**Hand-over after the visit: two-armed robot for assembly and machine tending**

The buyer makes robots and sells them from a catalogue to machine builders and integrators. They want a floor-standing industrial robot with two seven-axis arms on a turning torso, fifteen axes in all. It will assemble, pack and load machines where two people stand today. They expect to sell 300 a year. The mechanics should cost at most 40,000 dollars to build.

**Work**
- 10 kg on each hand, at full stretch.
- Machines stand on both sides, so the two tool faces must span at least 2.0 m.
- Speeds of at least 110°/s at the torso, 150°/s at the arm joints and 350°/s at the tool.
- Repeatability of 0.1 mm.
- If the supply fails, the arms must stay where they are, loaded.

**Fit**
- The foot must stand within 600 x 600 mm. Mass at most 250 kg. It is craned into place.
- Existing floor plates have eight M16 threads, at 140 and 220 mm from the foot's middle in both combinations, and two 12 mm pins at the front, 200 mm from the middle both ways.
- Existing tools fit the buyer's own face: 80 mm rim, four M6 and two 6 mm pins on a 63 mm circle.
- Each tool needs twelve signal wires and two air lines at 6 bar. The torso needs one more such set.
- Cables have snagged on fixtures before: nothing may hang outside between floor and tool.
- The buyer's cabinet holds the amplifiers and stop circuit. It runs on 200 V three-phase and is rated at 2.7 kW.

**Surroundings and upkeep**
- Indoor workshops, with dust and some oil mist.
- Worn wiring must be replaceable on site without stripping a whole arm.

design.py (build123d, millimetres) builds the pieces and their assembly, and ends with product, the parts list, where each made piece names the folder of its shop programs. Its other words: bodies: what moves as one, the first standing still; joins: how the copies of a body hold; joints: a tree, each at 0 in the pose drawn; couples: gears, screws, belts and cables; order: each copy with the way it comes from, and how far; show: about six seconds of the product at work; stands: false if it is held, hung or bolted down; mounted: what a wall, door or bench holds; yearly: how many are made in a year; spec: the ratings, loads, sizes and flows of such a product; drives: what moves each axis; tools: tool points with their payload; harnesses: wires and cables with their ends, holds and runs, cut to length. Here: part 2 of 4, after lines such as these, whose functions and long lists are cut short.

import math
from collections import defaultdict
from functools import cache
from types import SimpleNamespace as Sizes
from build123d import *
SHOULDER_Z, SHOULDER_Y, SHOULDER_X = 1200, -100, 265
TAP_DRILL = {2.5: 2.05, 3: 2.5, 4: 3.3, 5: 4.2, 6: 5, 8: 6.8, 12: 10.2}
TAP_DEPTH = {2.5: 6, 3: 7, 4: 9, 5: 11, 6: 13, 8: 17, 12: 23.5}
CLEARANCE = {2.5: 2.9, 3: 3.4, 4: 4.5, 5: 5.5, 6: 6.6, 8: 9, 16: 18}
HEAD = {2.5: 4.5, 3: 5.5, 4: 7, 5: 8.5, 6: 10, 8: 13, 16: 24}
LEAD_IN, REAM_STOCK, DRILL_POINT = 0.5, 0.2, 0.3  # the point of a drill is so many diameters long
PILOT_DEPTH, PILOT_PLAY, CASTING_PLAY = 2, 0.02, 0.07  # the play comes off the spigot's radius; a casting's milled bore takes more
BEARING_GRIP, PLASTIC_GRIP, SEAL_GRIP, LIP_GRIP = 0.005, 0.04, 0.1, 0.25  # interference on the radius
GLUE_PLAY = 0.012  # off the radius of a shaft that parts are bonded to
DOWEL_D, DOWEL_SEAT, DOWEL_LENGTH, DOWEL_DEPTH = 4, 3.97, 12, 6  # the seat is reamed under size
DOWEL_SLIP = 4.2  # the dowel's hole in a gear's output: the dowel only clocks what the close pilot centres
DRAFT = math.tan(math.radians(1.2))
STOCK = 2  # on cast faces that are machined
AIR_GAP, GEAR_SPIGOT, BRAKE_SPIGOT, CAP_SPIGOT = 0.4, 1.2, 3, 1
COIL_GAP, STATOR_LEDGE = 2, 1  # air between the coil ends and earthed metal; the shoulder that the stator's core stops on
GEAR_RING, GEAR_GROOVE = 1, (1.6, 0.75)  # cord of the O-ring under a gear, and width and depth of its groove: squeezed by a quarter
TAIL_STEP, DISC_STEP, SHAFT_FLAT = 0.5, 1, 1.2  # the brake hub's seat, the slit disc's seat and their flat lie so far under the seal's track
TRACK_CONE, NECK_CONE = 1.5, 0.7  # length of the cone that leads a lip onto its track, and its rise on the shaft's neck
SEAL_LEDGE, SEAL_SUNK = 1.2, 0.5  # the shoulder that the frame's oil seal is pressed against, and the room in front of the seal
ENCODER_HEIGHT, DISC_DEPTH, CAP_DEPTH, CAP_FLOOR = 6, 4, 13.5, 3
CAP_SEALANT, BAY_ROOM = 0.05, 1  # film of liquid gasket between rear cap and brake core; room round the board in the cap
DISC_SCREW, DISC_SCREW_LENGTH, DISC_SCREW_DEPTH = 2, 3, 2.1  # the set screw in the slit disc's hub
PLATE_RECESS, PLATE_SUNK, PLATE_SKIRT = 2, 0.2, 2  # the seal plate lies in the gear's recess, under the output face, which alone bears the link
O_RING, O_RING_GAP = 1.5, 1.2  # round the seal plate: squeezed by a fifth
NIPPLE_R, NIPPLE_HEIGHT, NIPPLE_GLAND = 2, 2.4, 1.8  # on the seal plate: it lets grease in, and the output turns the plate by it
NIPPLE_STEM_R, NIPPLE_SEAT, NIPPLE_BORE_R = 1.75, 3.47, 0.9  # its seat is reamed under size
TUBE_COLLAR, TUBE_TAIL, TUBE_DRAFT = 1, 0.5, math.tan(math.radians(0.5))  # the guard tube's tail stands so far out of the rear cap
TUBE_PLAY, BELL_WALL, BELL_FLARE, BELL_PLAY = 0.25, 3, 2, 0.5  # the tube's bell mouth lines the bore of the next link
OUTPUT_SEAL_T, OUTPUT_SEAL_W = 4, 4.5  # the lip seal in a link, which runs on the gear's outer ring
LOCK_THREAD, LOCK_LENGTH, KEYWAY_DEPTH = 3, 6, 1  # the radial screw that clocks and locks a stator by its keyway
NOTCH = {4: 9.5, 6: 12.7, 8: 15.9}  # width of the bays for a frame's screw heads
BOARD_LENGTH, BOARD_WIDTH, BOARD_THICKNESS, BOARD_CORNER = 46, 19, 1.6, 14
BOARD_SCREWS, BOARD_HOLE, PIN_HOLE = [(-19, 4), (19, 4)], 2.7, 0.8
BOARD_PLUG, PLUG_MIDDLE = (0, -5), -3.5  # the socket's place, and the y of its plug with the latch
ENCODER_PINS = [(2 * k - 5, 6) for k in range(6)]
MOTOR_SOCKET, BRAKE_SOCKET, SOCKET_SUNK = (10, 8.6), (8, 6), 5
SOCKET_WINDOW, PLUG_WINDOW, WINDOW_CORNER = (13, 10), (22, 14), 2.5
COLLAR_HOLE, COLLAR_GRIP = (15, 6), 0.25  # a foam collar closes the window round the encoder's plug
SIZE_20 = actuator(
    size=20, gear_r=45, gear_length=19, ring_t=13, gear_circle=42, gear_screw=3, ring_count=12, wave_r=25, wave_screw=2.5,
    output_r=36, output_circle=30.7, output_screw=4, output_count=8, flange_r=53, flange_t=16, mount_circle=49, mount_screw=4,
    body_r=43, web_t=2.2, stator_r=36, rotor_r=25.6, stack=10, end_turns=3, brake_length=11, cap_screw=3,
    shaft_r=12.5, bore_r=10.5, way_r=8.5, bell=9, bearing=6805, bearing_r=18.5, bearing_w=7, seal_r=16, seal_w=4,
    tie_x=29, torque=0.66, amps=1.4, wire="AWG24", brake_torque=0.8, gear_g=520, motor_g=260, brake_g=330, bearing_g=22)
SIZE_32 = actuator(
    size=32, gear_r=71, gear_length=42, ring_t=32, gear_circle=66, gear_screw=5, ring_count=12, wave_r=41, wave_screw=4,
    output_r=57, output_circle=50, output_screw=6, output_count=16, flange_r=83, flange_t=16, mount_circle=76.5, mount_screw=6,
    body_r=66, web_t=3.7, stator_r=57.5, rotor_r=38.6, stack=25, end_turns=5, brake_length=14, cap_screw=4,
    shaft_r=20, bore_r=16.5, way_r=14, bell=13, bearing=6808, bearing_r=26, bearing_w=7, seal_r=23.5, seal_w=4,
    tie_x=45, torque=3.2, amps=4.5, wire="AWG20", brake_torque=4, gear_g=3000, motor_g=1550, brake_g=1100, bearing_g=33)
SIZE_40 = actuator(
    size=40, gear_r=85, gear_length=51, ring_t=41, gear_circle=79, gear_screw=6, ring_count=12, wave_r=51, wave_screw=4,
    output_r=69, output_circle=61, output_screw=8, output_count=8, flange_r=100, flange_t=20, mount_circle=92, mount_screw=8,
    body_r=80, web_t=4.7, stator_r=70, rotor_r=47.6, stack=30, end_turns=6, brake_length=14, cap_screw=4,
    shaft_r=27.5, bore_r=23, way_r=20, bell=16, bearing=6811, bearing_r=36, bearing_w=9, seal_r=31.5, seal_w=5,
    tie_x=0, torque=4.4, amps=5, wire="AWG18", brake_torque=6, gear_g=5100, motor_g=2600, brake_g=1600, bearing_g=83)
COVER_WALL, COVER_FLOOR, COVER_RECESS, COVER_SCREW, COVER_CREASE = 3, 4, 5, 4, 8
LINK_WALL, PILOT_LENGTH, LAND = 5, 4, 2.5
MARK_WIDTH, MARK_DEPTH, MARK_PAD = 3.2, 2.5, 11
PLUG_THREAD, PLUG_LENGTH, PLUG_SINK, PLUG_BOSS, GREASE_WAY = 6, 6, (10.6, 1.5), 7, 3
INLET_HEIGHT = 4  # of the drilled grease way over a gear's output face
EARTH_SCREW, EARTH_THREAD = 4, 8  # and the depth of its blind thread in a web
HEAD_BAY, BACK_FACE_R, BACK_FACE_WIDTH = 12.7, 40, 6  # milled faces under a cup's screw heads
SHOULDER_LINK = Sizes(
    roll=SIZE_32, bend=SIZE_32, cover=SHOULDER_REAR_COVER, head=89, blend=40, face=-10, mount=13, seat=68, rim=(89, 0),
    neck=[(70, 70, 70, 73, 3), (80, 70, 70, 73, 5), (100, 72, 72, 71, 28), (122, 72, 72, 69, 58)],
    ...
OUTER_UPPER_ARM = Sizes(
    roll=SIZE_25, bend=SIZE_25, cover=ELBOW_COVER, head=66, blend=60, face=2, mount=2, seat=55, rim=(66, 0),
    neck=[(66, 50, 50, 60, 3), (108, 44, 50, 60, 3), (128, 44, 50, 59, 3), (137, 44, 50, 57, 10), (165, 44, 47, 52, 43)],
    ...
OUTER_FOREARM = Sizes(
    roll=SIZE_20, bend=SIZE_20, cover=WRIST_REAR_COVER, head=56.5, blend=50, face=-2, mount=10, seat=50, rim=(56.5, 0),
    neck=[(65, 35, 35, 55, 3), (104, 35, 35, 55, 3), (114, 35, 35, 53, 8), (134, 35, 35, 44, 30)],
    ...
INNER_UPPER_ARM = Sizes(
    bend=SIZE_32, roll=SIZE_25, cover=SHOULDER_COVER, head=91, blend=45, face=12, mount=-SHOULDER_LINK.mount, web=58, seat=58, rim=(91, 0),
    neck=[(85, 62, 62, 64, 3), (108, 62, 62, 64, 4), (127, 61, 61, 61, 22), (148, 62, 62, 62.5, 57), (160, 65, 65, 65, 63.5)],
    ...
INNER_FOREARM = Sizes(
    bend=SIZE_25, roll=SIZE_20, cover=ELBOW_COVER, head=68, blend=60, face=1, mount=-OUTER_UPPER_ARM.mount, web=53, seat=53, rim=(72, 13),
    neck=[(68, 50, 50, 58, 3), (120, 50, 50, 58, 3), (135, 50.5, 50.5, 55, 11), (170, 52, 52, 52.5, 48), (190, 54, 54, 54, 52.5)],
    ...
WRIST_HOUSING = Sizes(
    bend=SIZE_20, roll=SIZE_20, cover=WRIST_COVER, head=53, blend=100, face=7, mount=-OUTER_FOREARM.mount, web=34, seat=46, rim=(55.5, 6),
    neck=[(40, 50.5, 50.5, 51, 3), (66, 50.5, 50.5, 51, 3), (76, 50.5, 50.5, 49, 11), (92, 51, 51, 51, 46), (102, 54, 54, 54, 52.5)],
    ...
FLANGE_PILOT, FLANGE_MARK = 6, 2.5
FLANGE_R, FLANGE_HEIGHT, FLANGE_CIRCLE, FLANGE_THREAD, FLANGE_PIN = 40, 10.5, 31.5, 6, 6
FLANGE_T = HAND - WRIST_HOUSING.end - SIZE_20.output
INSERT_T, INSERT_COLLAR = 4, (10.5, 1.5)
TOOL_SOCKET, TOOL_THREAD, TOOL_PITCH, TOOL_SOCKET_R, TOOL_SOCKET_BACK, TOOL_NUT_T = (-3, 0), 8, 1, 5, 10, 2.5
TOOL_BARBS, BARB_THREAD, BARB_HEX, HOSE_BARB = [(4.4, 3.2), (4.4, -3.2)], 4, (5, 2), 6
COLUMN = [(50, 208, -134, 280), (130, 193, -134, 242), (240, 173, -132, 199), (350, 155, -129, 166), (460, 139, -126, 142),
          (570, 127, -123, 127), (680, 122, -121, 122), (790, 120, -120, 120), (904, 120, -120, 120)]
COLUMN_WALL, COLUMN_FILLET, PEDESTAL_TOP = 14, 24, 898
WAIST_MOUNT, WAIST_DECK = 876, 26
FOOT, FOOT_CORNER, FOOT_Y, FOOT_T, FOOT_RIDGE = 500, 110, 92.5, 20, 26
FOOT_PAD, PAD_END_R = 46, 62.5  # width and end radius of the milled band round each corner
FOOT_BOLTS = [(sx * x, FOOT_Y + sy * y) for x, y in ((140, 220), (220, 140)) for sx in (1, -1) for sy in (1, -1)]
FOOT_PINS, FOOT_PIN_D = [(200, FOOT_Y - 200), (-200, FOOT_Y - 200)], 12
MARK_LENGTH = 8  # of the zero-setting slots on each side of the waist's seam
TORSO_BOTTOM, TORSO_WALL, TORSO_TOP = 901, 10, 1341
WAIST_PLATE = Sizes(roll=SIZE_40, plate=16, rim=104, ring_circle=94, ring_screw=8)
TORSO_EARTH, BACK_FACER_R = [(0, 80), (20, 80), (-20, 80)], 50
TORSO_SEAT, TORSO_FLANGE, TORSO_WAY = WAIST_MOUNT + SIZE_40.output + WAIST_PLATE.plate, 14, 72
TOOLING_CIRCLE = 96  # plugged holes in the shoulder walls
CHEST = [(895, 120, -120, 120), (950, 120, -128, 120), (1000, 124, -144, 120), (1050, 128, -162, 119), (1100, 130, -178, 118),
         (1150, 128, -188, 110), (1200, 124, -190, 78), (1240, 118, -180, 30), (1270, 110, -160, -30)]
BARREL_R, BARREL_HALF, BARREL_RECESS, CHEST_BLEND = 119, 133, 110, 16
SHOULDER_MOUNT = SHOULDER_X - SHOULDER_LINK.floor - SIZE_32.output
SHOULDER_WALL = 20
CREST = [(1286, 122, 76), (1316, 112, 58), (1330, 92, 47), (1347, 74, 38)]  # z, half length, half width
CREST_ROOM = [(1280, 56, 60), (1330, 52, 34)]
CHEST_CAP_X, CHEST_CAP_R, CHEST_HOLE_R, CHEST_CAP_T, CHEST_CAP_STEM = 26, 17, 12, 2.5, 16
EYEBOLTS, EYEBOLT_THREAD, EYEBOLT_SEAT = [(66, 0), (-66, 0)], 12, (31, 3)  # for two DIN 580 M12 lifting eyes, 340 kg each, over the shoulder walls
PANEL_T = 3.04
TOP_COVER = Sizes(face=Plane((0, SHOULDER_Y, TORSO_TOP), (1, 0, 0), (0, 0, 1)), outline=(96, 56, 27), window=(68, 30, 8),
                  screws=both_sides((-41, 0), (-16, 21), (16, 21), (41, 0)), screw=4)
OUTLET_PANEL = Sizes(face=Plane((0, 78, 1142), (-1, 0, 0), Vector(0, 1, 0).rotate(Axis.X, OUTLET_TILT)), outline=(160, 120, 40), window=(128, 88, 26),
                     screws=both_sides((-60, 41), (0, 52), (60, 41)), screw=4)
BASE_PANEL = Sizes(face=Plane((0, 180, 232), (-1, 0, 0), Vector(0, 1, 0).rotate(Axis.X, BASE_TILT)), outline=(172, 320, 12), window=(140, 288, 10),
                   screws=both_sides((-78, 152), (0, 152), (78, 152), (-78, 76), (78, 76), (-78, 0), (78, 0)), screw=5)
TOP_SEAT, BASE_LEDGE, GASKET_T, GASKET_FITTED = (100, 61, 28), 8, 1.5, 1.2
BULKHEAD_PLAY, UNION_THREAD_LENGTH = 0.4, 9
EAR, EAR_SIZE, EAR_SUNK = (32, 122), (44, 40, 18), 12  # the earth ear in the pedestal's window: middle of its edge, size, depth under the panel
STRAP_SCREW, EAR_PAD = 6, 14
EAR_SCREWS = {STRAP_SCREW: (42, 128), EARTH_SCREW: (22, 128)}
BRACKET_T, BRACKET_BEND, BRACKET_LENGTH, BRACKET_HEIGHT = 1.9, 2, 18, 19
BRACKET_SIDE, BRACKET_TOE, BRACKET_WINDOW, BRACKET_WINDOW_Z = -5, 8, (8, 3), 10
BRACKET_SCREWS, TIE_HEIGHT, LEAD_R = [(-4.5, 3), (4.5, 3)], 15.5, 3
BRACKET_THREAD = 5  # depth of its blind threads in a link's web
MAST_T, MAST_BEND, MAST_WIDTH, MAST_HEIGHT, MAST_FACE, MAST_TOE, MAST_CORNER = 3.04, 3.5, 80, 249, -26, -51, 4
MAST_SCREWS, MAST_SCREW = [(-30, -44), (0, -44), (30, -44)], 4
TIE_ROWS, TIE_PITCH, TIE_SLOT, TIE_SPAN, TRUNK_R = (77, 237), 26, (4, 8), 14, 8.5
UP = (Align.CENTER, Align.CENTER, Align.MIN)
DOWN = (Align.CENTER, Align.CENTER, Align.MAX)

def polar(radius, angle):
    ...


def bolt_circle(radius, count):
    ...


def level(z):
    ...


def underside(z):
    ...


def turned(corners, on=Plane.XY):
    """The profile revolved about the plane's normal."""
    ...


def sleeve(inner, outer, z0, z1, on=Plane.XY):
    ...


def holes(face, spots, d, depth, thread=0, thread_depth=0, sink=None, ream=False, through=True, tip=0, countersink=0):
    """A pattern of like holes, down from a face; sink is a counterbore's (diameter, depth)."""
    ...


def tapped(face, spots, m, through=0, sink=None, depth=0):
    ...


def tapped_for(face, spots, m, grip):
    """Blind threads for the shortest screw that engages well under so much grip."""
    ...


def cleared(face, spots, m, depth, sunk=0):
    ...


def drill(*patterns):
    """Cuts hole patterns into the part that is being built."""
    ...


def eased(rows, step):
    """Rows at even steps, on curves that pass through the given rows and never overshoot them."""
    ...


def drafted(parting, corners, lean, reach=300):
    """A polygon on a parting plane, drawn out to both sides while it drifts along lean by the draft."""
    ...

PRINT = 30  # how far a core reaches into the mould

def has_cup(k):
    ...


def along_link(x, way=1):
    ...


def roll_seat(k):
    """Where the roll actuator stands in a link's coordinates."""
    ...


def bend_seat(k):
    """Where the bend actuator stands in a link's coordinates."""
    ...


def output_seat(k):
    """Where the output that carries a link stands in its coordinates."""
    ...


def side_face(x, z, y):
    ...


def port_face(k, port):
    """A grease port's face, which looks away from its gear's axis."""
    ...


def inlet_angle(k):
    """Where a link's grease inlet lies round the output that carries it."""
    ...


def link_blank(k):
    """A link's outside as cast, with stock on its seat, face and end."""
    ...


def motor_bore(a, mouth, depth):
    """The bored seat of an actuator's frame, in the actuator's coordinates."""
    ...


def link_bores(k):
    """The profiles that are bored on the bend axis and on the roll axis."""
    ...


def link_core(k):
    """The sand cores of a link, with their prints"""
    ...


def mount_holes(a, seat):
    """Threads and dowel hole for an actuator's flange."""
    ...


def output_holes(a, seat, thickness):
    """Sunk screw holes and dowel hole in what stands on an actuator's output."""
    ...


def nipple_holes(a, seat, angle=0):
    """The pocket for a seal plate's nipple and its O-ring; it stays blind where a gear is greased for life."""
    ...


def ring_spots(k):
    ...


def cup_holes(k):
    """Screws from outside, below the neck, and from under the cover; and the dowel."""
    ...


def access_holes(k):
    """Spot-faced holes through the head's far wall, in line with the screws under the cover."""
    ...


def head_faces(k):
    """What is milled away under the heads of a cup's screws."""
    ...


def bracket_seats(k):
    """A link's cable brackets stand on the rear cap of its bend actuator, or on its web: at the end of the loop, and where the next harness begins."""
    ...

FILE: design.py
def grease_holes(k):
    """New grease goes from the inlet through a drilled way and the seal plate's nipple to the wave generator.

    It drives the old through the teeth and the cross-roller bearing into the room that the output seal closes, and out by the outlet."""
    a, seat = k.roll if has_cup(k) else k.bend, output_seat(k)
    inlet, outlet = port_face(k, k.inlet), port_face(k, k.outlet)
    inlet_r, outlet_r = (round((face.origin - seat.origin).dot(face.z_dir), 1) for face in (inlet, outlet))

    def port(face, depth, through=False):
        size = TAP_DRILL[PLUG_THREAD]
        return holes(face, [(0, 0)], size, depth, PLUG_THREAD, depth if through else 9, PLUG_SINK, through=through, tip=DRILL_POINT * size)

    if has_cup(k):
        found = {"grease out": port(outlet, outlet_r - a.gear_r, True)}
        if k.plate:
            return found | {"grease in": port(inlet, inlet_r - a.gear_r, True)}
    else:
        roof, (x, y, _) = k.mount + a.output - PILOT_DEPTH, outlet.z_dir * (a.gear_r - 0.7)
        found = {"grease out": port(outlet, outlet_r - a.gear_r + 2.5),
                 "outlet way": holes(underside(roof), [(x, -y)], GREASE_WAY, outlet.origin.Z - roof, through=False)}
    depth = inlet_r - a.output_r - 4
    way = holes(inlet.offset(-depth), [(0, 0)], GREASE_WAY, inlet_r - depth - a.nipple_circle, through=False)
    return found | {"grease in": port(inlet, depth), "inlet way": way, **nipple_holes(a, seat, inlet_angle(k))}


def link_holes(k):
    found = {"cover": tapped(level(k.seat), k.cover.screws, COVER_SCREW), **grease_holes(k)}
    if has_cup(k):
        found["earth"] = tapped(level(k.seat), [spot[:2] for spot in k.earths], EARTH_SCREW)
        return found | mount_holes(k.bend, bend_seat(k)) | cup_holes(k) | access_holes(k)
    web_t = k.web - k.mount - k.bend.output
    found |= mount_holes(k.roll, roll_seat(k)) | output_holes(k.bend, bend_seat(k), web_t)
    screws = [(seat * Pos(spot)).position for seat in bracket_seats(k) for spot in BRACKET_SCREWS]
    found["bracket"] = tapped(level(k.web), [(p.X, p.Y) for p in screws], 3, depth=BRACKET_THREAD)
    found["earth"] = tapped(level(k.web), [spot[:2] for spot in k.earths], EARTH_SCREW, web_t if k.web < k.seat else 0, depth=EARTH_THREAD)
    return found


def link(k):
    bend_bore, roll_bore = link_bores(k)
    with BuildPart() as part:
        add(link_blank(k))
        add(link_core(k), mode=Mode.SUBTRACT)
        # Milled faces: cover seat, land, roll end
        with Locations((k.cover.end + 1, 0, k.seat)):
            Box(300, 300, 50, align=(Align.MAX, Align.CENTER, Align.MIN), mode=Mode.SUBTRACT)
        add(sleeve(0, k.rim[0] + 0.4, k.face - 10, k.face), mode=Mode.SUBTRACT)
        split(bisect_by=along_link(k.end), keep=Keep.BOTTOM)
        add(turned(bend_bore, bend_seat(k)), mode=Mode.SUBTRACT)
        add(turned(roll_bore, roll_seat(k)), mode=Mode.SUBTRACT)
        if not has_cup(k) and k.web < k.seat:
            add(sleeve(0, k.head - 13, k.web, k.seat), mode=Mode.SUBTRACT)
        if has_cup(k):
            add(head_faces(k), mode=Mode.SUBTRACT)
        else:
            add(sleeve(0, k.bend.bell_bore_r, k.face, k.web), mode=Mode.SUBTRACT)
        for x, z, y, length, angle in k.marks:
            with BuildSketch(side_face(x, z, y)):
                SlotOverall(length, MARK_WIDTH, rotation=angle)
        extrude(amount=-MARK_DEPTH, mode=Mode.SUBTRACT)
        for pattern in link_holes(k).values():
            drill(pattern)
    return part.part


def make_shoulder_link():
    return link(SHOULDER_LINK)


def make_inner_upper_arm():
    return link(INNER_UPPER_ARM)


def make_outer_upper_arm():
    return link(OUTER_UPPER_ARM)


def make_inner_forearm():
    return link(INNER_FOREARM)


def make_outer_forearm():
    return link(OUTER_FOREARM)


def make_wrist_housing():
    return link(WRIST_HOUSING)


# ---- Pedestal and torso: sand castings, parted on the robot's middle plane
WAIST_SEAT = level(WAIST_MOUNT)
SHOULDER_SEATS = {name: Plane((side * SHOULDER_MOUNT, SHOULDER_Y, SHOULDER_Z), (0, 0, 1), (side, 0, 0)) for name, side in (("left", 1), ("right", -1))}
BARREL_AXIS = Plane((0, SHOULDER_Y, SHOULDER_Z), (0, -1, 0), (1, 0, 0))
CHEST_FACE = Plane((0, SHOULDER_Y - BARREL_R - 1, SHOULDER_Z), (1, 0, 0), (0, -1, 0))
EAR_FACE = BASE_PANEL.face.offset(-EAR_SUNK)
CHEST_CAPS = [(-CHEST_CAP_X, 0), (CHEST_CAP_X, 0)]


def oval(z, half, front, back):
    """An ellipse at height z that starts at its front."""
    y = (front + back) / 2
    points = [(0, front), (half, front), (half, y), (half, back), (0, back), (-half, back), (-half, y), (-half, front), (0, front)]
    return Wire([Edge.make_bezier(*[(*p, z) for p in points[k:k + 3]], weights=[1, math.sqrt(0.5), 1]) for k in (0, 2, 4, 6)])


def column(rows, wall=0):
    return Solid.make_loft([oval(z, half - wall, front + wall, back - wall) for z, half, front, back in rows])


def window_core(p, inside, size=None):
    """The core through a panel's window, or over its seat; its print tapers both ways."""
    width, height, corner = size or p.window
    with BuildPart() as part:
        with BuildSketch(p.face.offset(-inside)):
            with BuildLine():
                x, y = width / 2, height / 2
                Polyline((0, y), (x, y - 2 * x * DRAFT), (x, 2 * x * DRAFT - y), (0, -y), (-x, 2 * x * DRAFT - y), (-x, y - 2 * x * DRAFT), close=True)
            make_face()
            fillet([v for v in vertices() if abs(v.X) > 1], corner - 2)
        extrude(amount=inside + PRINT + 10, dir=p.face.z_dir)
        add(drafted(across(p), [(-height, PRINT), (height, PRINT), (height, 99), (-height, 99)], (0, -2)), mode=Mode.SUBTRACT)
    return part.part


def across(p):
    """The parting plane through a panel: along its height, and outward."""
    return Plane(p.face.origin, p.face.y_dir, p.face.x_dir)


def panel_seat(p, gasket=0):
    """The milled recess that a panel lies in."""
    width, height, corner = p.outline
    with BuildPart() as part:
        with BuildSketch(p.face.offset(-gasket)):
            RectangleRounded(width + 2, height + 2, corner + 1)
        extrude(amount=12)
    return part.part


def back_flat(depth):
    """What lies behind the pedestal's flat for the base panel, with a ramp at each end."""
    ledge = BASE_PANEL.outline[1] / 2 + BASE_LEDGE + 0.6 * depth
    return drafted(across(BASE_PANEL), [(-ledge - 35, 70 - depth), (-ledge, -depth), (ledge, -depth), (ledge + 70, 70 - depth)], (0, -1))


def pedestal_blank():
    z0, half, front, back = COLUMN[0]
    lean = [(u - v) / (COLUMN[1][0] - z0) for u, v in zip(COLUMN[0], COLUMN[1])]
    flare = []
    for angle in range(0, 81, 10):
        out, drop = polar(COLUMN_FILLET, angle)
        out, drop = COLUMN_FILLET - out, drop * (z0 - FOOT_T) / COLUMN_FILLET
        flare.append((z0 - drop, half + out + lean[1] * drop, front - out, back + out + lean[3] * drop))
    edge = FOOT / 2
    with BuildPart() as part:
        with BuildSketch(level(-10)):
            with Locations((0, FOOT_Y)):
                ridge = edge + (edge - FOOT_CORNER) * DRAFT
                corner = ridge - edge * DRAFT
                Polygon((0, -ridge), (edge, -corner), (edge, corner), (0, ridge), (-edge, corner), (-edge, -corner), align=None)
            fillet([v for v in vertices() if abs(v.X) > 1], FOOT_CORNER)
        extrude(amount=FOOT_RIDGE + 11)
        add(drafted(Plane.YZ, [(-400, FOOT_RIDGE), (400, FOOT_RIDGE), (400, 99), (-400, 99)], (0, -1)), mode=Mode.SUBTRACT)
        sole = -3 * STOCK
        add(drafted(Plane.YZ, [(-400, sole), (400, sole), (400, -99), (-400, -99)], (0, 1)), mode=Mode.SUBTRACT)
        add(column(flare[::-1]))
        add(column(eased(COLUMN, 45)))
        add(back_flat(-1.5 * STOCK), mode=Mode.SUBTRACT)
        add(drafted(Plane.YZ, [(-200, PEDESTAL_TOP + 2 * STOCK), (200, PEDESTAL_TOP + 2 * STOCK), (200, 999), (-200, 999)], (0, -1)), mode=Mode.SUBTRACT)
    return part.part


def pedestal_core():
    deck, pilot = WAIST_MOUNT - WAIST_DECK, SIZE_40.body_r - STOCK
    rows = [(-2 * PRINT, *COLUMN[0][1:]), *COLUMN[:-1], (deck, *COLUMN[-1][1:])]
    with BuildPart() as part:
        add(column(eased(rows, 45), COLUMN_WALL))
        add(back_flat(COLUMN_WALL + 3), mode=Mode.SUBTRACT)
        add(drafted(Plane.YZ, [(-400, -50), (400, -50), (400, -99), (-400, -99)], (0, 1)), mode=Mode.SUBTRACT)
        add(turned([(0, deck - 1), (pilot, deck - 1), (pilot, PEDESTAL_TOP + 2 * PRINT), (0, PEDESTAL_TOP + 3 * PRINT)]))
        add(window_core(BASE_PANEL, 30))
        with Locations(EAR_FACE.location * Pos(*EAR, STOCK)):
            Box(*EAR_SIZE, align=(Align.CENTER, Align.MIN, Align.MAX), mode=Mode.SUBTRACT)
    return part.part


def pedestal_holes():
    found = mount_holes(SIZE_40, WAIST_SEAT)
    found["mount"] = tapped(WAIST_SEAT, found["mount"].spots, SIZE_40.mount_screw, WAIST_DECK)
    return {**found,
            "floor": cleared(level(FOOT_T), FOOT_BOLTS, 16, FOOT_T),
            "floor pin": holes(level(FOOT_T), FOOT_PINS, FOOT_PIN_D, FOOT_T, ream=True),
            "panel": tapped(BASE_PANEL.face.offset(-GASKET_FITTED), BASE_PANEL.screws, BASE_PANEL.screw),
            "earth pads": holes(EAR_FACE.offset(STOCK), list(EAR_SCREWS.values()), EAR_PAD, STOCK, through=False),
            **{f"earth M{m}": tapped(EAR_FACE, [spot], m, EAR_SIZE[2] - STOCK) for m, spot in EAR_SCREWS.items()}}


def zero_slot(face, start, depth):
    """A slot for the zero-setting key, which runs out of a face along its Y from start."""
    with BuildPart() as part:
        with BuildSketch(face):
            with Locations((0, start + MARK_PAD)):
                SlotOverall(2 * MARK_PAD, MARK_WIDTH, rotation=90)
        extrude(amount=-depth)
    return part.part


WAIST_BORE = motor_bore(SIZE_40, PEDESTAL_TOP - WAIST_MOUNT, WAIST_DECK + 1)


def pad_path(corner, turn, out=0):
    """A point of the arc round a corner of the foot that its pad is centred on."""
    (x, y), (u, v) = polar((FOOT / 2 - FOOT_CORNER) * math.sqrt(2), corner + 45), polar(FOOT_CORNER - FOOT_PAD + PAD_END_R + out, corner + turn)
    return x + u, FOOT_Y + y + v


def make_pedestal():
    with BuildPart() as part:
        add(pedestal_blank())
        add(pedestal_core(), mode=Mode.SUBTRACT)
        split(bisect_by=Plane.XY)
        split(bisect_by=level(PEDESTAL_TOP), keep=Keep.BOTTOM)
        with BuildSketch(level(FOOT_T)):
            for angle in range(0, 360, 90):
                SlotArc(Edge.make_three_point_arc(*[pad_path(angle, turn) for turn in (0, 45, 90)]), 2 * PAD_END_R)
        extrude(amount=8, mode=Mode.SUBTRACT)
        add(turned(WAIST_BORE, WAIST_SEAT), mode=Mode.SUBTRACT)
        add(panel_seat(BASE_PANEL, GASKET_FITTED), mode=Mode.SUBTRACT)
        add(zero_slot(level(PEDESTAL_TOP), COLUMN[-1][3] - MARK_DEPTH, MARK_LENGTH), mode=Mode.SUBTRACT)
        drill(*pedestal_holes().values())
    return part.part


def back_slope(depth):
    """What lies behind the torso's sloping back."""
    return drafted(across(OUTLET_PANEL), [(-200, -depth), (200, -depth), (200, 150), (-200, 150)], (0, -1))


def crest(rows):
    return column([(z, x, SHOULDER_Y - y, SHOULDER_Y + y) for z, x, y in rows])


def torso_blank():
    reach, end = BARREL_HALF + 40, BARREL_HALF + 2 * STOCK
    with BuildPart() as part:
        with BuildSketch(Plane(BARREL_AXIS.origin, (1, 0, 0), (0, 0, 1))):
            with BuildLine():
                crown = BARREL_R + BARREL_HALF * DRAFT
                Polyline((-reach, 0), (-reach, reach * DRAFT - crown), (0, -crown), (reach, reach * DRAFT - crown), (reach, 0), close=True)
            make_face()
        revolve(axis=Axis(BARREL_AXIS.origin, (1, 0, 0)))
        add(column(eased(CHEST, 35)))
        fillet(part.edges(Select.NEW), CHEST_BLEND)
        add(back_slope(-1.5 * STOCK), mode=Mode.SUBTRACT)
        add(crest(eased(CREST, 7)))
        sole, top = TORSO_BOTTOM - 2 * STOCK, TORSO_TOP + 1.5
        add(drafted(Plane.YZ, [(-200, sole), (200, sole), (200, 800), (-200, 800)], (0, 1)), mode=Mode.SUBTRACT)
        add(drafted(Plane.YZ, [(-200, top), (0, top), (0, 1400), (-200, 1400)], (0, -1)), mode=Mode.SUBTRACT)
        split(bisect_by=Plane.YZ.offset(end), keep=Keep.BOTTOM)
        split(bisect_by=Plane.YZ.offset(-end))
    return part.part


def torso_core():
    pilot, skirt, room, roof = SIZE_32.body_r - STOCK, CHEST[0][1] - TORSO_WALL, WAIST_PLATE.rim - STOCK, TORSO_SEAT - STOCK
    floor, inner, low = TORSO_SEAT + TORSO_FLANGE + STOCK, SHOULDER_MOUNT - SHOULDER_WALL, TORSO_SEAT - PILOT_LENGTH * 2
    half = [(BARREL_R - TORSO_WALL, inner - 6), (BARREL_R - TORSO_WALL - 6, inner), (pilot, inner), (pilot, SHOULDER_MOUNT + STOCK),
            (BARREL_RECESS - 5, SHOULDER_MOUNT + STOCK), (BARREL_RECESS, SHOULDER_MOUNT + STOCK + 5), (BARREL_RECESS, BARREL_HALF + 1), (BARREL_RECESS - 3, BARREL_HALF + PRINT)]
    with BuildPart() as part:
        add(column(eased([(floor, *CHEST[1][1:]), *CHEST[2:-1]], 35), TORSO_WALL))
        add([sleeve(0, BARREL_R + 1, side * (inner - 10), side * 200, BARREL_AXIS) for side in (1, -1)], mode=Mode.SUBTRACT)
        add(turned([(0, -half[-1][1]), *[(r, -x) for r, x in half[::-1]], *half, (0, half[-1][1])], BARREL_AXIS))
        add(back_slope(TORSO_WALL + 2) - sleeve(0, BARREL_RECESS + 2, -200, 200, BARREL_AXIS), mode=Mode.SUBTRACT)
        add(turned([(0, TORSO_BOTTOM - 2 * PRINT), (skirt, TORSO_BOTTOM - PRINT), (skirt, low - 8), (room, low), (room, roof), (TORSO_WAY, roof),
                    (TORSO_WAY, floor + 1), (0, floor + 1)]))
        add(crest(CREST_ROOM))
        add(window_core(OUTLET_PANEL, 30))
        add(window_core(TOP_COVER, 40))
        add(window_core(TOP_COVER, 0, TOP_SEAT))
    return part.part


def torso_holes():
    k, face = WAIST_PLATE, underside(TORSO_SEAT)
    found = {"ring": cleared(face, [(x, -y) for x, y in ring_spots(k)], k.ring_screw, TORSO_FLANGE),
             "ring dowel": holes(face, [(-k.ring_circle, 0)], DOWEL_D, TORSO_FLANGE, ream=True),
             "earth": tapped(face, [(x, -y) for x, y in TORSO_EARTH], EARTH_SCREW, TORSO_FLANGE)}
    for name, seat in SHOULDER_SEATS.items():
        found |= {f"{name} {what}": pattern for what, pattern in mount_holes(SIZE_32, seat).items()}
        found[f"{name} tooling"] = tapped(seat.offset(STOCK), bolt_circle(TOOLING_CIRCLE, 3), PLUG_THREAD, SHOULDER_WALL + STOCK)
    seat_d, sunk = EYEBOLT_SEAT[0], EYEBOLT_SEAT[1] + 1
    return {**found,
            "eyebolt": tapped(TOP_COVER.face.offset(1), EYEBOLTS, EYEBOLT_THREAD, sink=(seat_d, sunk), depth=sunk + TAP_DEPTH[EYEBOLT_THREAD]),
            "top cover": tapped(TOP_COVER.face, TOP_COVER.screws, TOP_COVER.screw),
            "panel": tapped(OUTLET_PANEL.face, OUTLET_PANEL.screws, OUTLET_PANEL.screw),
            "chest": holes(CHEST_FACE.offset(3), CHEST_CAPS, 2 * CHEST_HOLE_R, TORSO_WALL + 6, ream=True, countersink=2 * (CHEST_CAP_R + 3))}


SHOULDER_BORE = motor_bore(SIZE_32, 2 * STOCK, SHOULDER_WALL + 1)
TORSO_DECK = level(TORSO_SEAT + TORSO_FLANGE)


def make_torso():
    with BuildPart() as part:
        add(torso_blank())
        add(torso_core(), mode=Mode.SUBTRACT)
        with Locations((0, 0, TORSO_BOTTOM)):
            Box(2 * BARREL_HALF, 600, 600, align=UP, mode=Mode.INTERSECT)
        add(sleeve(0, WAIST_PLATE.rim, TORSO_BOTTOM, TORSO_SEAT), mode=Mode.SUBTRACT)
        add(sleeve(0, WAIST_PLATE.rim, 0, BACK_FACE_WIDTH, TORSO_DECK), mode=Mode.SUBTRACT)
        # Zero-setting slots: at the back of the waist, and across the bottom of each shoulder's rim
        add(zero_slot(Plane((0, 0, TORSO_BOTTOM), (-1, 0, 0), (0, 0, -1)), CHEST[0][3] - MARK_DEPTH, MARK_LENGTH), mode=Mode.SUBTRACT)
        for side in (1, -1):
            rim = Plane((side * BARREL_HALF, SHOULDER_Y, SHOULDER_Z), (0, -side, 0), (side, 0, 0))
            add(zero_slot(rim, BARREL_RECESS - MARK_WIDTH, MARK_DEPTH), mode=Mode.SUBTRACT)
        add([turned(SHOULDER_BORE, seat) for seat in SHOULDER_SEATS.values()], mode=Mode.SUBTRACT)
        add(panel_seat(OUTLET_PANEL), mode=Mode.SUBTRACT)
        drill(*torso_holes().values())
    return part.part

# ---- Made parts of an actuator, in its own coordinates: the output points along +Z
def frame_profile(a):
    body, deck = a.body_r - CASTING_PLAY, a.flange_t + GEAR_SPIGOT
    seat, front, back = a.bearing_r - 2 * BEARING_GRIP, a.hub_top - a.bearing_w, a.hub_end + a.bearing_w
    return [(body, a.frame_end, LEAD_IN), (body, 0), (a.flange_r, 0, LEAD_IN), (a.flange_r, a.flange_t, LEAD_IN),
            (a.output_r + 1 - PILOT_PLAY, a.flange_t), (a.output_r + 1 - PILOT_PLAY, deck, 0.3), (a.hub_r, deck), (a.hub_r, a.hub_top),
            (seat, a.hub_top, 0.3), (seat, front), (a.seal_r, front, 0.3), (a.seal_r, a.seal_z), (a.seal_r - SEAL_LEDGE, a.seal_z),
            (a.seal_r - SEAL_LEDGE, back), (seat, back), (seat, a.hub_end, 0.3),
            (a.hub_r, a.hub_end), (a.hub_r, a.web), (a.stator_r - STATOR_LEDGE, a.web), (a.stator_r - STATOR_LEDGE, a.core_top),
            (a.stator_r, a.core_top), (a.stator_r, a.frame_end, LEAD_IN)]


def notch_floor(a):
    return a.flange_t - a.mount_screw + 0.5


def lock_seat(a, radius):
    """A face across the stator's lock screw."""
    return Plane((radius, 0, a.core_end + 3.5), (0, 1, 0), (1, 0, 0))


def frame_holes(a):
    """The dowel's hole is blind, so that the dowel is captive."""
    rim = a.flange_r if lock_seat(a, 0).origin.Z > 0 else a.body_r
    wall = rim - a.stator_r + 0.5
    sink = (CLEARANCE[LOCK_THREAD], wall - LOCK_LENGTH - 2) if wall > 2 * LOCK_LENGTH else None
    return {"mount": cleared(level(notch_floor(a)), bolt_circle(a.mount_circle, a.ring_count), a.mount_screw, notch_floor(a)),
            "dowel": holes(underside(0), [(-a.mount_circle, 0)], DOWEL_D, DOWEL_DEPTH + 2, ream=True, through=False, tip=1.1),
            "gear": tapped_for(level(a.flange_t), gear_holes(a).spots, a.gear_screw, gear_holes(a).depth),
            "cap": tapped_for(underside(a.frame_end), bolt_circle(a.cap_circle, 4), a.cap_screw, a.frame_end - a.rear),
            "lock": tapped(lock_seat(a, rim), [(0, 0)], LOCK_THREAD, wall, sink)}


def make_frame(a):
    with BuildPart() as part:
        add(turned(frame_profile(a)))
        with BuildSketch(level(notch_floor(a))):
            with PolarLocations(a.flange_r + 5, a.ring_count, 180 / a.ring_count):
                SlotCenterToCenter(2 * (a.flange_r + 5 - a.mount_circle), NOTCH[a.mount_screw])
        extrude(amount=a.mount_screw, mode=Mode.SUBTRACT)
        width, depth = GEAR_GROOVE
        add(sleeve(a.groove_circle - width / 2, a.groove_circle + width / 2, a.flange_t - depth, a.flange_t), mode=Mode.SUBTRACT)
        drill(*frame_holes(a).values())
    return part.part


def shaft_profile(a):
    """From the rear: seats of slit disc and brake hub, which pass the oil seal's lip untouched; the cone to its track;

    the front bearing's press seat; the wave generator's collar; and the neck on which the seal plate's lip seal runs."""
    end, seat, stem, step = a.brake_end - ENCODER_HEIGHT + 0.5, a.shaft_r + BEARING_GRIP, a.shaft_r - GLUE_PLAY, a.hub_top - a.bearing_w
    disc, tail = stem - DISC_STEP, stem - TAIL_STEP
    return [(disc, end, 0.3), (disc, a.disc_shoulder), (tail, a.disc_shoulder), (tail, a.brake_top - TRACK_CONE), (stem, a.brake_top),
            (stem, step), (seat, step), (seat, a.hub_top), (a.race_r, a.hub_top), (a.race_r, a.collar_end), (a.collar_r, a.collar_end), (a.collar_r, a.collar_top, 0.3),
            (stem, a.collar_top), (stem, a.neck_top - TRACK_CONE), (stem - NECK_CONE, a.neck_top), (a.bore_r, a.neck_top, 0.3), (a.bore_r, end)]


def wave_spots(a):
    return [polar(a.wave_circle, angle) for angle in range(0, 360, 90)]


def shaft_holes(a):
    return tapped(level(a.collar_top), wave_spots(a), a.wave_screw, a.collar_top - a.collar_end)


def make_shaft(a):
    with BuildPart() as part:
        add(turned(shaft_profile(a)))
        # The flat drives the brake's hub and the encoder's disc
        with Locations((a.shaft_r - SHAFT_FLAT, 0, a.flat_end)):
            Box(5, 30, 40, align=(Align.MIN, Align.CENTER, Align.MAX), mode=Mode.SUBTRACT)
        drill(shaft_holes(a))
    return part.part


def cap_profile(a):
    """The cap lies on the brake's core all round the encoder's room, and its bore guides the guard tube's tail."""
    outer, room, guide = a.body_r - 0.3, a.disc_r + 1, round(a.tube_r - a.taper + TUBE_PLAY, 2)
    rim, land, floor = a.brake_end + CAP_SPIGOT, a.brake_end - CAP_SEALANT, a.rear + CAP_FLOOR
    return [(outer, a.rear, 1), (outer, rim), (a.stator_r, rim, 0.3), (a.stator_r, land), (room, land), (room, floor), (guide, floor, 1), (guide, a.rear, LEAD_IN)]


def cap_windows(a):
    """Middle and size of the windows for the motor's, the brake's and the encoder's plugs. The first two are tunnels that pass by the encoder's room."""
    return [((0, a.socket_circle), SOCKET_WINDOW), ((0, -a.socket_circle), SOCKET_WINDOW), ((PLUG_MIDDLE - a.board_circle, 0), PLUG_WINDOW[::-1])]


def window_depth(size):
    return CAP_DEPTH + CAP_SPIGOT if size == SOCKET_WINDOW else CAP_FLOOR


def board_bay(a):
    """Middle, size and corner radius of the bay for the board."""
    corner = BOARD_CORNER + BAY_ROOM
    return ((corner - BAY_ROOM) / 2 - a.board_circle, 0), (BOARD_WIDTH + BAY_ROOM + corner, BOARD_LENGTH + 2 * BAY_ROOM), corner


def mast_holes(face):
    return tapped(face, MAST_SCREWS, MAST_SCREW)


def hanging_mast(a):
    return Plane((0, 0, a.rear), (-1, 0, 0), (0, 0, -1))


def cap_holes(a):
    ties = tapped(underside(a.rear), shifted([(a.tie_x, 0)], BRACKET_SCREWS), 3) if a.tie_x else mast_holes(hanging_mast(a))
    return {"cap": cleared(underside(a.rear), bolt_circle(a.cap_circle, 4), a.cap_screw, CAP_DEPTH + CAP_SPIGOT), "bracket": ties}


def make_rear_cap(a):
    with BuildPart() as part:
        add(turned(cap_profile(a)))
        middle, size, corner = board_bay(a)
        with BuildSketch(level(a.rear + CAP_FLOOR)):
            with Locations(middle):
                RectangleRounded(*size, corner)
        extrude(amount=CAP_DEPTH, mode=Mode.SUBTRACT)
        for middle, size in cap_windows(a):
            with BuildSketch(level(a.rear)):
                with Locations(middle):
                    RectangleRounded(*size, WINDOW_CORNER)
            extrude(amount=window_depth(size), mode=Mode.SUBTRACT)
        drill(*cap_holes(a).values())
    return part.part


def make_plug_collar():
    """Closed-cell foam, drawn free."""
    with BuildPart() as part:
        with BuildSketch():
            RectangleRounded(*[side + 2 * COLLAR_GRIP for side in PLUG_WINDOW], WINDOW_CORNER + COLLAR_GRIP)
            RectangleRounded(*COLLAR_HOLE, LEAD_IN, mode=Mode.SUBTRACT)
        extrude(amount=CAP_FLOOR)
    return part.part


def seal_plate_profile(a):
    """It is shut in between gear and link. The bored seat in its skirt holds the lip seal that closes the shaft's bore to the grease."""
    rim, skirt, bore, recess = a.wave_r + 2 - O_RING_GAP, a.seal_r + PLATE_SKIRT, a.tube_r + TUBE_PLAY, a.tube_collar_r + 2 * TUBE_PLAY
    under, ledge = a.output - PLATE_RECESS, a.plate_top - TUBE_COLLAR
    return [(skirt, a.skirt_end), (skirt, under), (rim, under), (rim, a.plate_top, 0.3), (recess, a.plate_top), (recess, ledge),
            (bore, ledge), (bore, under), (a.seal_r, under), (a.seal_r, a.skirt_end, LEAD_IN)]


def nipple_seat(a):
    return holes(level(a.plate_top), [(a.nipple_circle, 0)], NIPPLE_SEAT, PLATE_RECESS - PLATE_SUNK, ream=True)


def make_seal_plate(a):
    with BuildPart() as part:
        add(turned(seal_plate_profile(a)))
        drill(nipple_seat(a))
    return part.part


# Its shoulder lies on the seal plate, at z = 0
NIPPLE_PROFILE = [(NIPPLE_BORE_R, PLATE_SUNK - PLATE_RECESS), (NIPPLE_STEM_R, PLATE_SUNK - PLATE_RECESS, 0.2), (NIPPLE_STEM_R, 0), (NIPPLE_R, 0),
                  (NIPPLE_R, PLATE_SUNK + NIPPLE_HEIGHT, 0.3), (NIPPLE_BORE_R, PLATE_SUNK + NIPPLE_HEIGHT)]


def make_nipple():
    with BuildPart() as part:
        add(turned(NIPPLE_PROFILE))
    return part.part


def tube_outside(a, bell):
    ledge, root = a.plate_top - TUBE_COLLAR, a.way_r + BELL_WALL
    mouth = [(root, a.plate_top), (root - 0.2, a.plate_top + bell, 0.3)] if bell else []
    return turned([(0, a.rear - TUBE_TAIL), (a.tube_r - a.taper, a.rear - TUBE_TAIL, 0.3), (a.tube_r, ledge), (a.tube_collar_r, ledge),
                   (a.tube_collar_r, a.plate_top), *mouth, (0, a.plate_top + bell)])


def tube_bore(a, bell):
    """The cable way, from its narrowest place near the tail to its mouth."""
    waist, top = a.rear + LEAD_IN, a.plate_top + bell
    flare = BELL_FLARE if bell else LEAD_IN
    throat = (a.way_r, top - max(bell, 2 * flare))
    with BuildPart() as part:
        with BuildSketch(Plane.XZ):
            with BuildLine():
                wall = Line((a.way_r - a.taper, waist), throat)
                TangentArc(throat, (a.way_r + flare, top), tangent=wall % 1)
                Polyline((a.way_r + flare, top), (0, top), (0, waist), wall @ 0)
            make_face()
        revolve(axis=Axis.Z)
    return part.part


def tube_rear_mouth(a):
    waist, tail = a.way_r - a.taper, a.rear - TUBE_TAIL
    return turned([(0, tail), (waist + 0.8, tail), (waist, a.rear + LEAD_IN), (0, a.rear + LEAD_IN)])


def make_guard_tube(a, bell):
    """It keeps the harness off the fast shaft and off the next link's bore. Its collar is shut in between seal plate and link."""
    with BuildPart() as part:
        add(tube_outside(a, bell))
        add([tube_bore(a, bell), tube_rear_mouth(a)], mode=Mode.SUBTRACT)
    return part.part


def plate_profile(k):
    a = k.roll
    rim, back, front = (k.rim if k is WAIST_PLATE else a.gear_r + 1) - CASTING_PLAY, a.output - PILOT_DEPTH, a.output + k.plate
    return [(rim, back), (rim, front, LEAD_IN), (a.bell_bore_r, front, 1), (a.bell_bore_r, a.output, LEAD_IN), (a.output_r, a.output), (a.output_r, back, LEAD_IN)]


def plate_holes(k):
    """A plate is screwed to its gear, and the link or the torso to the plate."""
    face = level(k.roll.output + k.plate)
    mast = {"mast": mast_holes(face)} if k is WAIST_PLATE else {}
    return {**output_holes(k.roll, Plane.XY, k.plate), **mast, "ring": tapped(face, ring_spots(k), k.ring_screw, k.plate + PILOT_DEPTH),
            "ring dowel": holes(face, [(-k.ring_circle, 0)], DOWEL_SEAT, DOWEL_DEPTH, ream=True, through=False)}


def plate_grease_holes(k):
    """The nipple's pocket, and in an arm the way to it from the link's inlet."""
    a = k.roll
    if k is WAIST_PLATE:
        return nipple_holes(a, Plane.XY)
    x, y = polar(a.gear_r + 1, inlet_angle(k))
    way = holes(Plane((x, y, a.output + INLET_HEIGHT), (0, 0, 1), (x, y, 0)), [(0, 0)], GREASE_WAY, a.gear_r + 1 - a.nipple_circle, through=False)
    return {"inlet way": way, **nipple_holes(a, Plane.XY, inlet_angle(k))}


def make_output_plate(k):
    with BuildPart() as part:
        add(turned(plate_profile(k)))
        drill(*plate_holes(k).values())
        for pattern in plate_grease_holes(k).values():
            drill(pattern)
    return part.part


def flange_profile():
    a = SIZE_20
    back, front, (collar_r, collar) = a.output - PILOT_DEPTH, a.output + FLANGE_T, INSERT_COLLAR
    return [(a.output_r + 2, back), (a.output_r + 2, front - FLANGE_HEIGHT), (FLANGE_R, front - FLANGE_HEIGHT), (FLANGE_R, front, LEAD_IN),
            (a.way_r, front, LEAD_IN), (a.way_r, a.output + collar, LEAD_IN), (collar_r + 0.2, a.output + collar), (collar_r + 0.2, a.output),
            (a.output_r, a.output), (a.output_r, back, LEAD_IN)]


def flange_holes():
    top = SIZE_20.output + FLANGE_T
    return {**output_holes(SIZE_20, Plane.XY, FLANGE_T),
            "tool": tapped(level(top), bolt_circle(FLANGE_CIRCLE, 4), FLANGE_THREAD, FLANGE_T),
            "tool pin": holes(level(top), [(FLANGE_CIRCLE, 0), (-FLANGE_CIRCLE, 0)], FLANGE_PIN, FLANGE_T, ream=True),
            "zero mark": tapped(Plane((0, -FLANGE_R, top - FLANGE_PILOT - HEAD[FLANGE_MARK] / 2), (1, 0, 0), (0, -1, 0)), [(0, 0)], FLANGE_MARK)}


def make_tool_flange():
    with BuildPart() as part:
        add(turned(flange_profile()))
        drill(*flange_holes().values())
        for pattern in nipple_holes(SIZE_20, Plane.XY).values():
            drill(pattern)
    return part.part


def insert_profile():
    (collar_r, collar), body = INSERT_COLLAR, SIZE_20.way_r - PILOT_PLAY
    return [(0, 0), (collar_r, 0, 0.3), (collar_r, collar), (body, collar), (body, INSERT_T, 0.3), (0, INSERT_T)]


def insert_holes():
    return [holes(level(INSERT_T), [TOOL_SOCKET], TOOL_THREAD + 0.1, INSERT_T), tapped(level(INSERT_T), TOOL_BARBS, BARB_THREAD, INSERT_T)]


def make_tool_insert():
    """Bonded into the flange from behind: its collar takes a pull on the tool's leads."""
    with BuildPart() as part:
        add(turned(insert_profile()))
        drill(*insert_holes())
    return part.part


def board_seat(a):
    """The board's underside; its Y points at the shaft."""
    return Plane((-a.board_circle, 0, a.brake_end - ENCODER_HEIGHT), (0, 1, 0), (0, 0, -1))


def make_interface_board():
    with BuildPart() as part:
        with BuildSketch():
            Rectangle(BOARD_LENGTH, BOARD_WIDTH)
            fillet(vertices().group_by(Axis.Y)[0], BOARD_CORNER)
        extrude(amount=BOARD_THICKNESS)
        top = level(BOARD_THICKNESS)
        drill(holes(top, BOARD_SCREWS, BOARD_HOLE, BOARD_THICKNESS), holes(top, ENCODER_PINS, PIN_HOLE, BOARD_THICKNESS))
    return part.part


def make_cable_bracket():
    outside = BRACKET_SIDE - BRACKET_T
    with BuildPart() as part:
        with BuildSketch(Plane.YZ):
            Polygon((outside, 0), (BRACKET_TOE, 0), (BRACKET_TOE, BRACKET_T), (BRACKET_SIDE, BRACKET_T), (BRACKET_SIDE, BRACKET_HEIGHT), (outside, BRACKET_HEIGHT), align=None)
            fillet(vertices().sort_by_distance((BRACKET_SIDE, BRACKET_T))[0], BRACKET_BEND)
            fillet(vertices().sort_by_distance((outside, 0))[0], BRACKET_BEND + BRACKET_T)
        extrude(amount=BRACKET_LENGTH / 2, both=True)
        with Locations((0, BRACKET_SIDE, BRACKET_WINDOW_Z)):
            Box(BRACKET_WINDOW[0], 4 * BRACKET_T, BRACKET_WINDOW[1], mode=Mode.SUBTRACT)
        drill(cleared(level(BRACKET_T), BRACKET_SCREWS, 3, BRACKET_T))
    return part.part


def tie_slots():
    """(x, z) of a mast's slots."""
    return [(post * TIE_PITCH + side * TIE_SPAN / 2, z) for z in TIE_ROWS for post in (-1, 1) for side in (-1, 1)]


def mast_fixing():
    return cleared(level(MAST_T), MAST_SCREWS, MAST_SCREW, MAST_T)


def make_tie_mast():
    back = MAST_FACE - MAST_T
    with BuildPart() as part:
        with BuildSketch(Plane.YZ):
            Polygon((MAST_TOE, 0), (MAST_FACE, 0), (MAST_FACE, MAST_HEIGHT), (back, MAST_HEIGHT), (back, MAST_T), (MAST_TOE, MAST_T), align=None)
            fillet(vertices().sort_by_distance((back, MAST_T))[0], MAST_BEND)
            fillet(vertices().sort_by_distance((MAST_FACE, 0))[0], MAST_BEND + MAST_T)
        extrude(amount=MAST_WIDTH / 2, both=True)
        fillet(edges().filter_by(Axis.Y).group_by(Axis.Z)[-1] + edges().filter_by(Axis.Z).group_by(Axis.Y)[0], MAST_CORNER)
        with Locations(*[(x, MAST_FACE, z) for x, z in tie_slots()]):
            Box(TIE_SLOT[0], 4 * MAST_T, TIE_SLOT[1], mode=Mode.SUBTRACT)
        drill(mast_fixing())
    return part.part


# ---- Bought parts of an actuator
# Teeth, rollers, balls, shields and springs are left out
def raceway(a, play):
    """The vee of the cross-roller bearing, as a stretch of a rising profile."""
    z, half = (a.flange_t + 3 + a.ring_top) / 2, a.gear_screw - 0.5
    return [(a.output_r + play, z - half), (a.output_r + play + half, z), (a.output_r + play, z + half)]


def gear_holes(a):
    spots = [polar(a.gear_circle, 360 * k / a.ring_count) for k in range(a.ring_count)]
    return cleared(level(a.ring_top), spots, a.gear_screw, a.ring_top - a.flange_t)


def make_flexspline(a):
    """The hat-shaped flexspline with the cross-roller bearing's outer ring."""
    brim, top, cup = a.flange_t + GEAR_SPIGOT + 0.5, a.output - PLATE_RECESS - 1, a.wave_r - 0.6
    with BuildPart() as part:
        add(turned([(a.output_r + 1, a.flange_t), (a.gear_r, a.flange_t), (a.gear_r, a.ring_top, LEAD_IN), (a.output_r + 0.02, a.ring_top),
                    *raceway(a, 0.02)[::-1], (a.output_r + 0.02, brim + 0.7), (a.wave_r, brim + 0.7), (a.wave_r, top), (cup, top), (cup, brim), (a.output_r + 1, brim)]))
        drill(gear_holes(a))
    return part.part


def spline_threads(a):
    return holes(level(a.output), bolt_circle(a.output_circle, a.output_count), a.output_screw, TAP_DEPTH[a.output_screw] + 1)


def make_circular_spline(a):
    """The circular spline, which is the bearing's inner ring and the output."""
    low, bore, recess = a.flange_t + GEAR_SPIGOT + 1.8, a.wave_r + 0.03, a.wave_r + 2
    with BuildPart() as part:
        add(turned([(bore + 1, low), (a.output_r - PILOT_PLAY, low), *raceway(a, -PILOT_PLAY), (a.output_r - PILOT_PLAY, a.output, LEAD_IN),
                    (recess, a.output), (recess, a.output - PLATE_RECESS), (bore, a.output - PLATE_RECESS), (bore, a.wave_low), (bore + 1, a.wave_low - 1)]))
        drill(spline_threads(a), holes(level(a.output), [(0, a.output_circle)], DOWEL_SLIP, DOWEL_DEPTH + 1))
    return part.part


def wave_holes(a):
    return cleared(level(a.collar_top + a.wave_screw), wave_spots(a), a.wave_screw, a.wave_screw)


def make_wave_generator(a):
    """The wave plug with its thin ball bearing."""
    top, rim, hub, pilot = a.output - PLATE_RECESS - 1, a.wave_r - 0.63, wave_holes(a).face.origin.Z, a.collar_r + PILOT_PLAY
    bore, low = a.shaft_r + 0.3, min(a.collar_top - 2, a.wave_low - 0.5)
    with BuildPart() as part:
        add(turned([(bore, a.collar_top), (pilot, a.collar_top), (pilot, low), (pilot + 3, low), (pilot + 3, a.wave_low),
                    (rim, a.wave_low), (rim, top), (rim - 1, top), (rim - 1, top - 1), (rim - 4, top - 1), (rim - 4, top), (pilot + 1, top), (pilot + 1, hub), (bore, hub)]))
        drill(wave_holes(a))
    return part.part


def make_stator(a):
    """Twelve coils on a laminated core with a keyway, and the terminal post with its four-way socket."""
    bore, mouth = a.rotor_r + AIR_GAP, a.rear + SOCKET_SUNK
    with BuildPart() as part:
        add(sleeve(bore, a.stator_r - PILOT_PLAY, a.core_end, a.core_top))
        with Locations((a.stator_r, 0, a.core_end)):
            Box(2 * KEYWAY_DEPTH, LOCK_THREAD + 0.1, a.stack, align=UP, mode=Mode.SUBTRACT)
        with BuildSketch(level(a.core_end - a.end_turns)):
            with PolarLocations(bore + 0.5, 12):
                Rectangle(a.stator_r - bore, 0.42 * bore, align=(Align.MIN, Align.CENTER))
            Circle(a.stator_r - STATOR_LEDGE - COIL_GAP, mode=Mode.INTERSECT)
        extrude(amount=a.stack + 2 * a.end_turns)
        with Locations((0, a.socket_circle, mouth)):
            Box(*MOTOR_SOCKET, a.core_end - mouth, align=UP)
            Box(7.2, 7.2, 6.2, align=UP, mode=Mode.SUBTRACT)
    return part.part


def make_rotor(a):
    """Magnets on a cup-shaped yoke that reaches over the frame's hub."""
    bore, yoke, web = a.shaft_r + 0.025, a.hub_r + 0.6, a.hub_end - 0.6
    with BuildPart() as part:
        add(turned([(bore, a.hub_end), (a.race_r, a.hub_end), (a.race_r, web), (yoke, web), (yoke, a.core_top), (a.rotor_r, a.core_top),
                    (a.rotor_r, a.core_end), (a.rotor_r - 2, a.core_end), (a.rotor_r - 2, web - 3), (a.race_r + 1, web - 3), (a.race_r + 1, a.brake_top), (bore, a.brake_top)]))
        with Locations((0, 0, a.core_end)):
            with PolarLocations(a.rotor_r, 10):
                Box(3, 1.5, a.stack, align=UP, mode=Mode.SUBTRACT)
    return part.part


def brake_threads(a):
    return holes(board_seat(a).offset(-ENCODER_HEIGHT), BOARD_SCREWS, 2.5, TAP_DEPTH[2.5])


def make_brake(a):
    """Field core, coil, springs, armature and side plate, with a two-way socket. The core has the seat of the dust seal."""
    outer, pilot, hub, mouth = a.body_r - 0.3, a.stator_r - PILOT_PLAY, a.shaft_r + 4, a.rear
    plate, armature = a.brake_top - 1.5, a.brake_top - 3.5
    with BuildPart() as part:
        add(turned([(hub, a.brake_top), (pilot, a.brake_top, LEAD_IN), (pilot, a.frame_end), (outer, a.frame_end), (outer, a.brake_end + CAP_SPIGOT),
                    (pilot, a.brake_end + CAP_SPIGOT), (pilot, a.brake_end), (a.dust_seal_r, a.brake_end, 0.3), (a.dust_seal_r, a.brake_end + a.seal_w),
                    (hub, a.brake_end + a.seal_w), (hub, armature), (a.lining_r + 0.5, armature), (a.lining_r + 0.5, plate), (hub, plate)]))
        with Locations((0, a.socket_circle + 5, a.frame_end)):
            Box(MOTOR_SOCKET[0] + 2, MOTOR_SOCKET[1] + 11, 50, mode=Mode.SUBTRACT)
        with Locations((0, -a.socket_circle, mouth)):
            Box(*BRAKE_SOCKET, a.brake_end - mouth, align=UP)
            Box(6, 4.8, 4.7, align=UP, mode=Mode.SUBTRACT)
        drill(brake_threads(a), cleared(underside(a.brake_end), bolt_circle(a.cap_circle, 4), a.cap_screw, a.brake_length))
    return part.part


def make_brake_disc(a):
    """The lining on its hub, whose bore has the shaft's flat and is relieved over the cone."""
    hub, top, relief = a.shaft_r + 3.5, a.brake_top, a.flat_end - 0.2
    with BuildPart() as part:
        add(turned([(0, relief), (a.shaft_r + 0.1, relief), (a.shaft_r + 0.1, top), (hub, top), (hub, top - 1.55), (a.lining_r, top - 1.55),
                    (a.lining_r, top - 3.45), (hub, top - 3.45), (hub, top - 6.5), (0, top - 6.5)]))
        with BuildSketch():
            Circle(a.shaft_r - TAIL_STEP + 0.025)
            split(bisect_by=Plane.YZ.offset(a.shaft_r - SHAFT_FLAT + 0.03), keep=Keep.BOTTOM)
        extrude(amount=100, both=True, mode=Mode.SUBTRACT)
    return part.part


def disc_screw_seat(a, radius):
    return Plane((radius, 0, a.brake_end - DISC_SCREW_DEPTH), (0, 1, 0), (1, 0, 0))


def disc_thread(a):
    return holes(disc_screw_seat(a, a.disc_hub_r), [(0, 0)], DISC_SCREW, a.disc_hub_r - a.shaft_r + SHAFT_FLAT)


def make_encoder_disc(a):
    """Its hub stops on the shaft's shoulder, and a set screw on the flat holds it, so that it comes off for a change of brake.

    The hub reaches into the brake's core, where it turns just clear of the dust seal's lip."""
    bore, hub, z, nose = a.shaft_r - TAIL_STEP + 0.2, a.disc_hub_r, a.brake_end - DISC_DEPTH, a.brake_end + a.seal_w + 1
    with BuildPart() as part:
        add(turned([(0, a.disc_shoulder), (bore, a.disc_shoulder), (bore, nose), (hub - NECK_CONE, nose), (hub, nose - TRACK_CONE),
                    (hub, z + 0.5), (a.disc_r, z + 0.5), (a.disc_r, z - 0.5), (hub, z - 0.5), (hub, z - 1), (0, z - 1)]))
        with BuildSketch():
            Circle(a.shaft_r - DISC_STEP)
            split(bisect_by=Plane.YZ.offset(a.shaft_r - SHAFT_FLAT + 0.03), keep=Keep.BOTTOM)
        extrude(amount=100, both=True, mode=Mode.SUBTRACT)
        drill(disc_thread(a))
    return part.part


def make_encoder_head():
    """LED and detector on the two sides of a slot for the disc; its pins stand in the board."""
    with BuildPart() as part:
        with Locations((0, 2.5, 0)):
            Box(BOARD_LENGTH - 3, 8.6, ENCODER_HEIGHT, align=DOWN)
        chamfer(edges().filter_by(Axis.Z).group_by(Axis.Y)[0], 3)
        with Locations((0, 7.5, DISC_DEPTH - ENCODER_HEIGHT)):
            Box(33, 10, 2, mode=Mode.SUBTRACT)
        with Locations(*ENCODER_PINS):
            Cylinder(PIN_HOLE / 2 - 0.05, BOARD_THICKNESS + 1, align=UP)
        drill(cleared(Plane.XY, BOARD_SCREWS, 2.5, ENCODER_HEIGHT))
    return part.part


def make_inner_ring(a):
    with BuildPart() as part:
        add(sleeve(a.shaft_r, a.race_r, 0, a.bearing_w))
    return part.part


def make_outer_ring(a):
    with BuildPart() as part:
        add(turned([(a.race_r + 0.05, 0), (a.bearing_r, 0, 0.3), (a.bearing_r, a.bearing_w, 0.3), (a.race_r + 0.05, a.bearing_w)]))
    return part.part


def lip_seal(shaft_r, bore_r, width):
    """Drawn free, a little into its shaft and its bore; the lip points up, toward the grease."""
    lip, rim = shaft_r - LIP_GRIP, bore_r + SEAL_GRIP
    with BuildPart() as part:
        add(turned([(lip + 0.8, 0), (rim, 0, 0.3), (rim, width, 0.3), (rim - 1, width), (rim - 1, 1.2), (lip + 1.7, 1.2),
                    (lip + 1.7, width - 0.5), (lip + 0.7, width - 0.5), (lip, width - 1.2)]))
    return part.part


def make_oil_seal(a):
    return lip_seal(a.shaft_r, a.seal_r, a.seal_w)


def make_dust_seal(a):
    """Its narrow gap round the disc's hub keeps the lining's dust from the encoder."""
    return lip_seal(a.dust_lip_r, a.dust_seal_r, a.seal_w)


def make_gear_seal(a):
    """The O-ring between frame and gear, inside the ring of screws."""
    with BuildPart() as part:
        with Locations((0, 0, a.flange_t - GEAR_GROOVE[1] / 2)):
            Torus(a.groove_circle, GEAR_RING / 2)
    return part.part


def make_output_seal(a):
    return lip_seal(a.gear_r, a.gear_r + OUTPUT_SEAL_T, OUTPUT_SEAL_W)


def make_tube_seal(a):
    """The O-ring that seals and centres the seal plate, which carries the guard tube."""
    with BuildPart() as part:
        with Locations((0, 0, a.output - PLATE_RECESS / 2)):
            Torus(a.wave_r + 2 - O_RING_GAP / 2, O_RING / 2)
    return part.part


def make_nipple_seal():
    with BuildPart() as part:
        Torus(NIPPLE_R + O_RING_GAP / 2, O_RING / 2)
    return part.part


# ---- Panels and what they carry
def panel_fixing(p):
    return cleared(level(PANEL_T), p.screws, p.screw, PANEL_T)


def shifted(spots, pattern):
    return [(x + u, y + v) for x, y in spots for u, v in pattern]


def bulkhead_holes(spots, thread):
    return holes(level(PANEL_T), spots, thread + BULKHEAD_PLAY, PANEL_T)
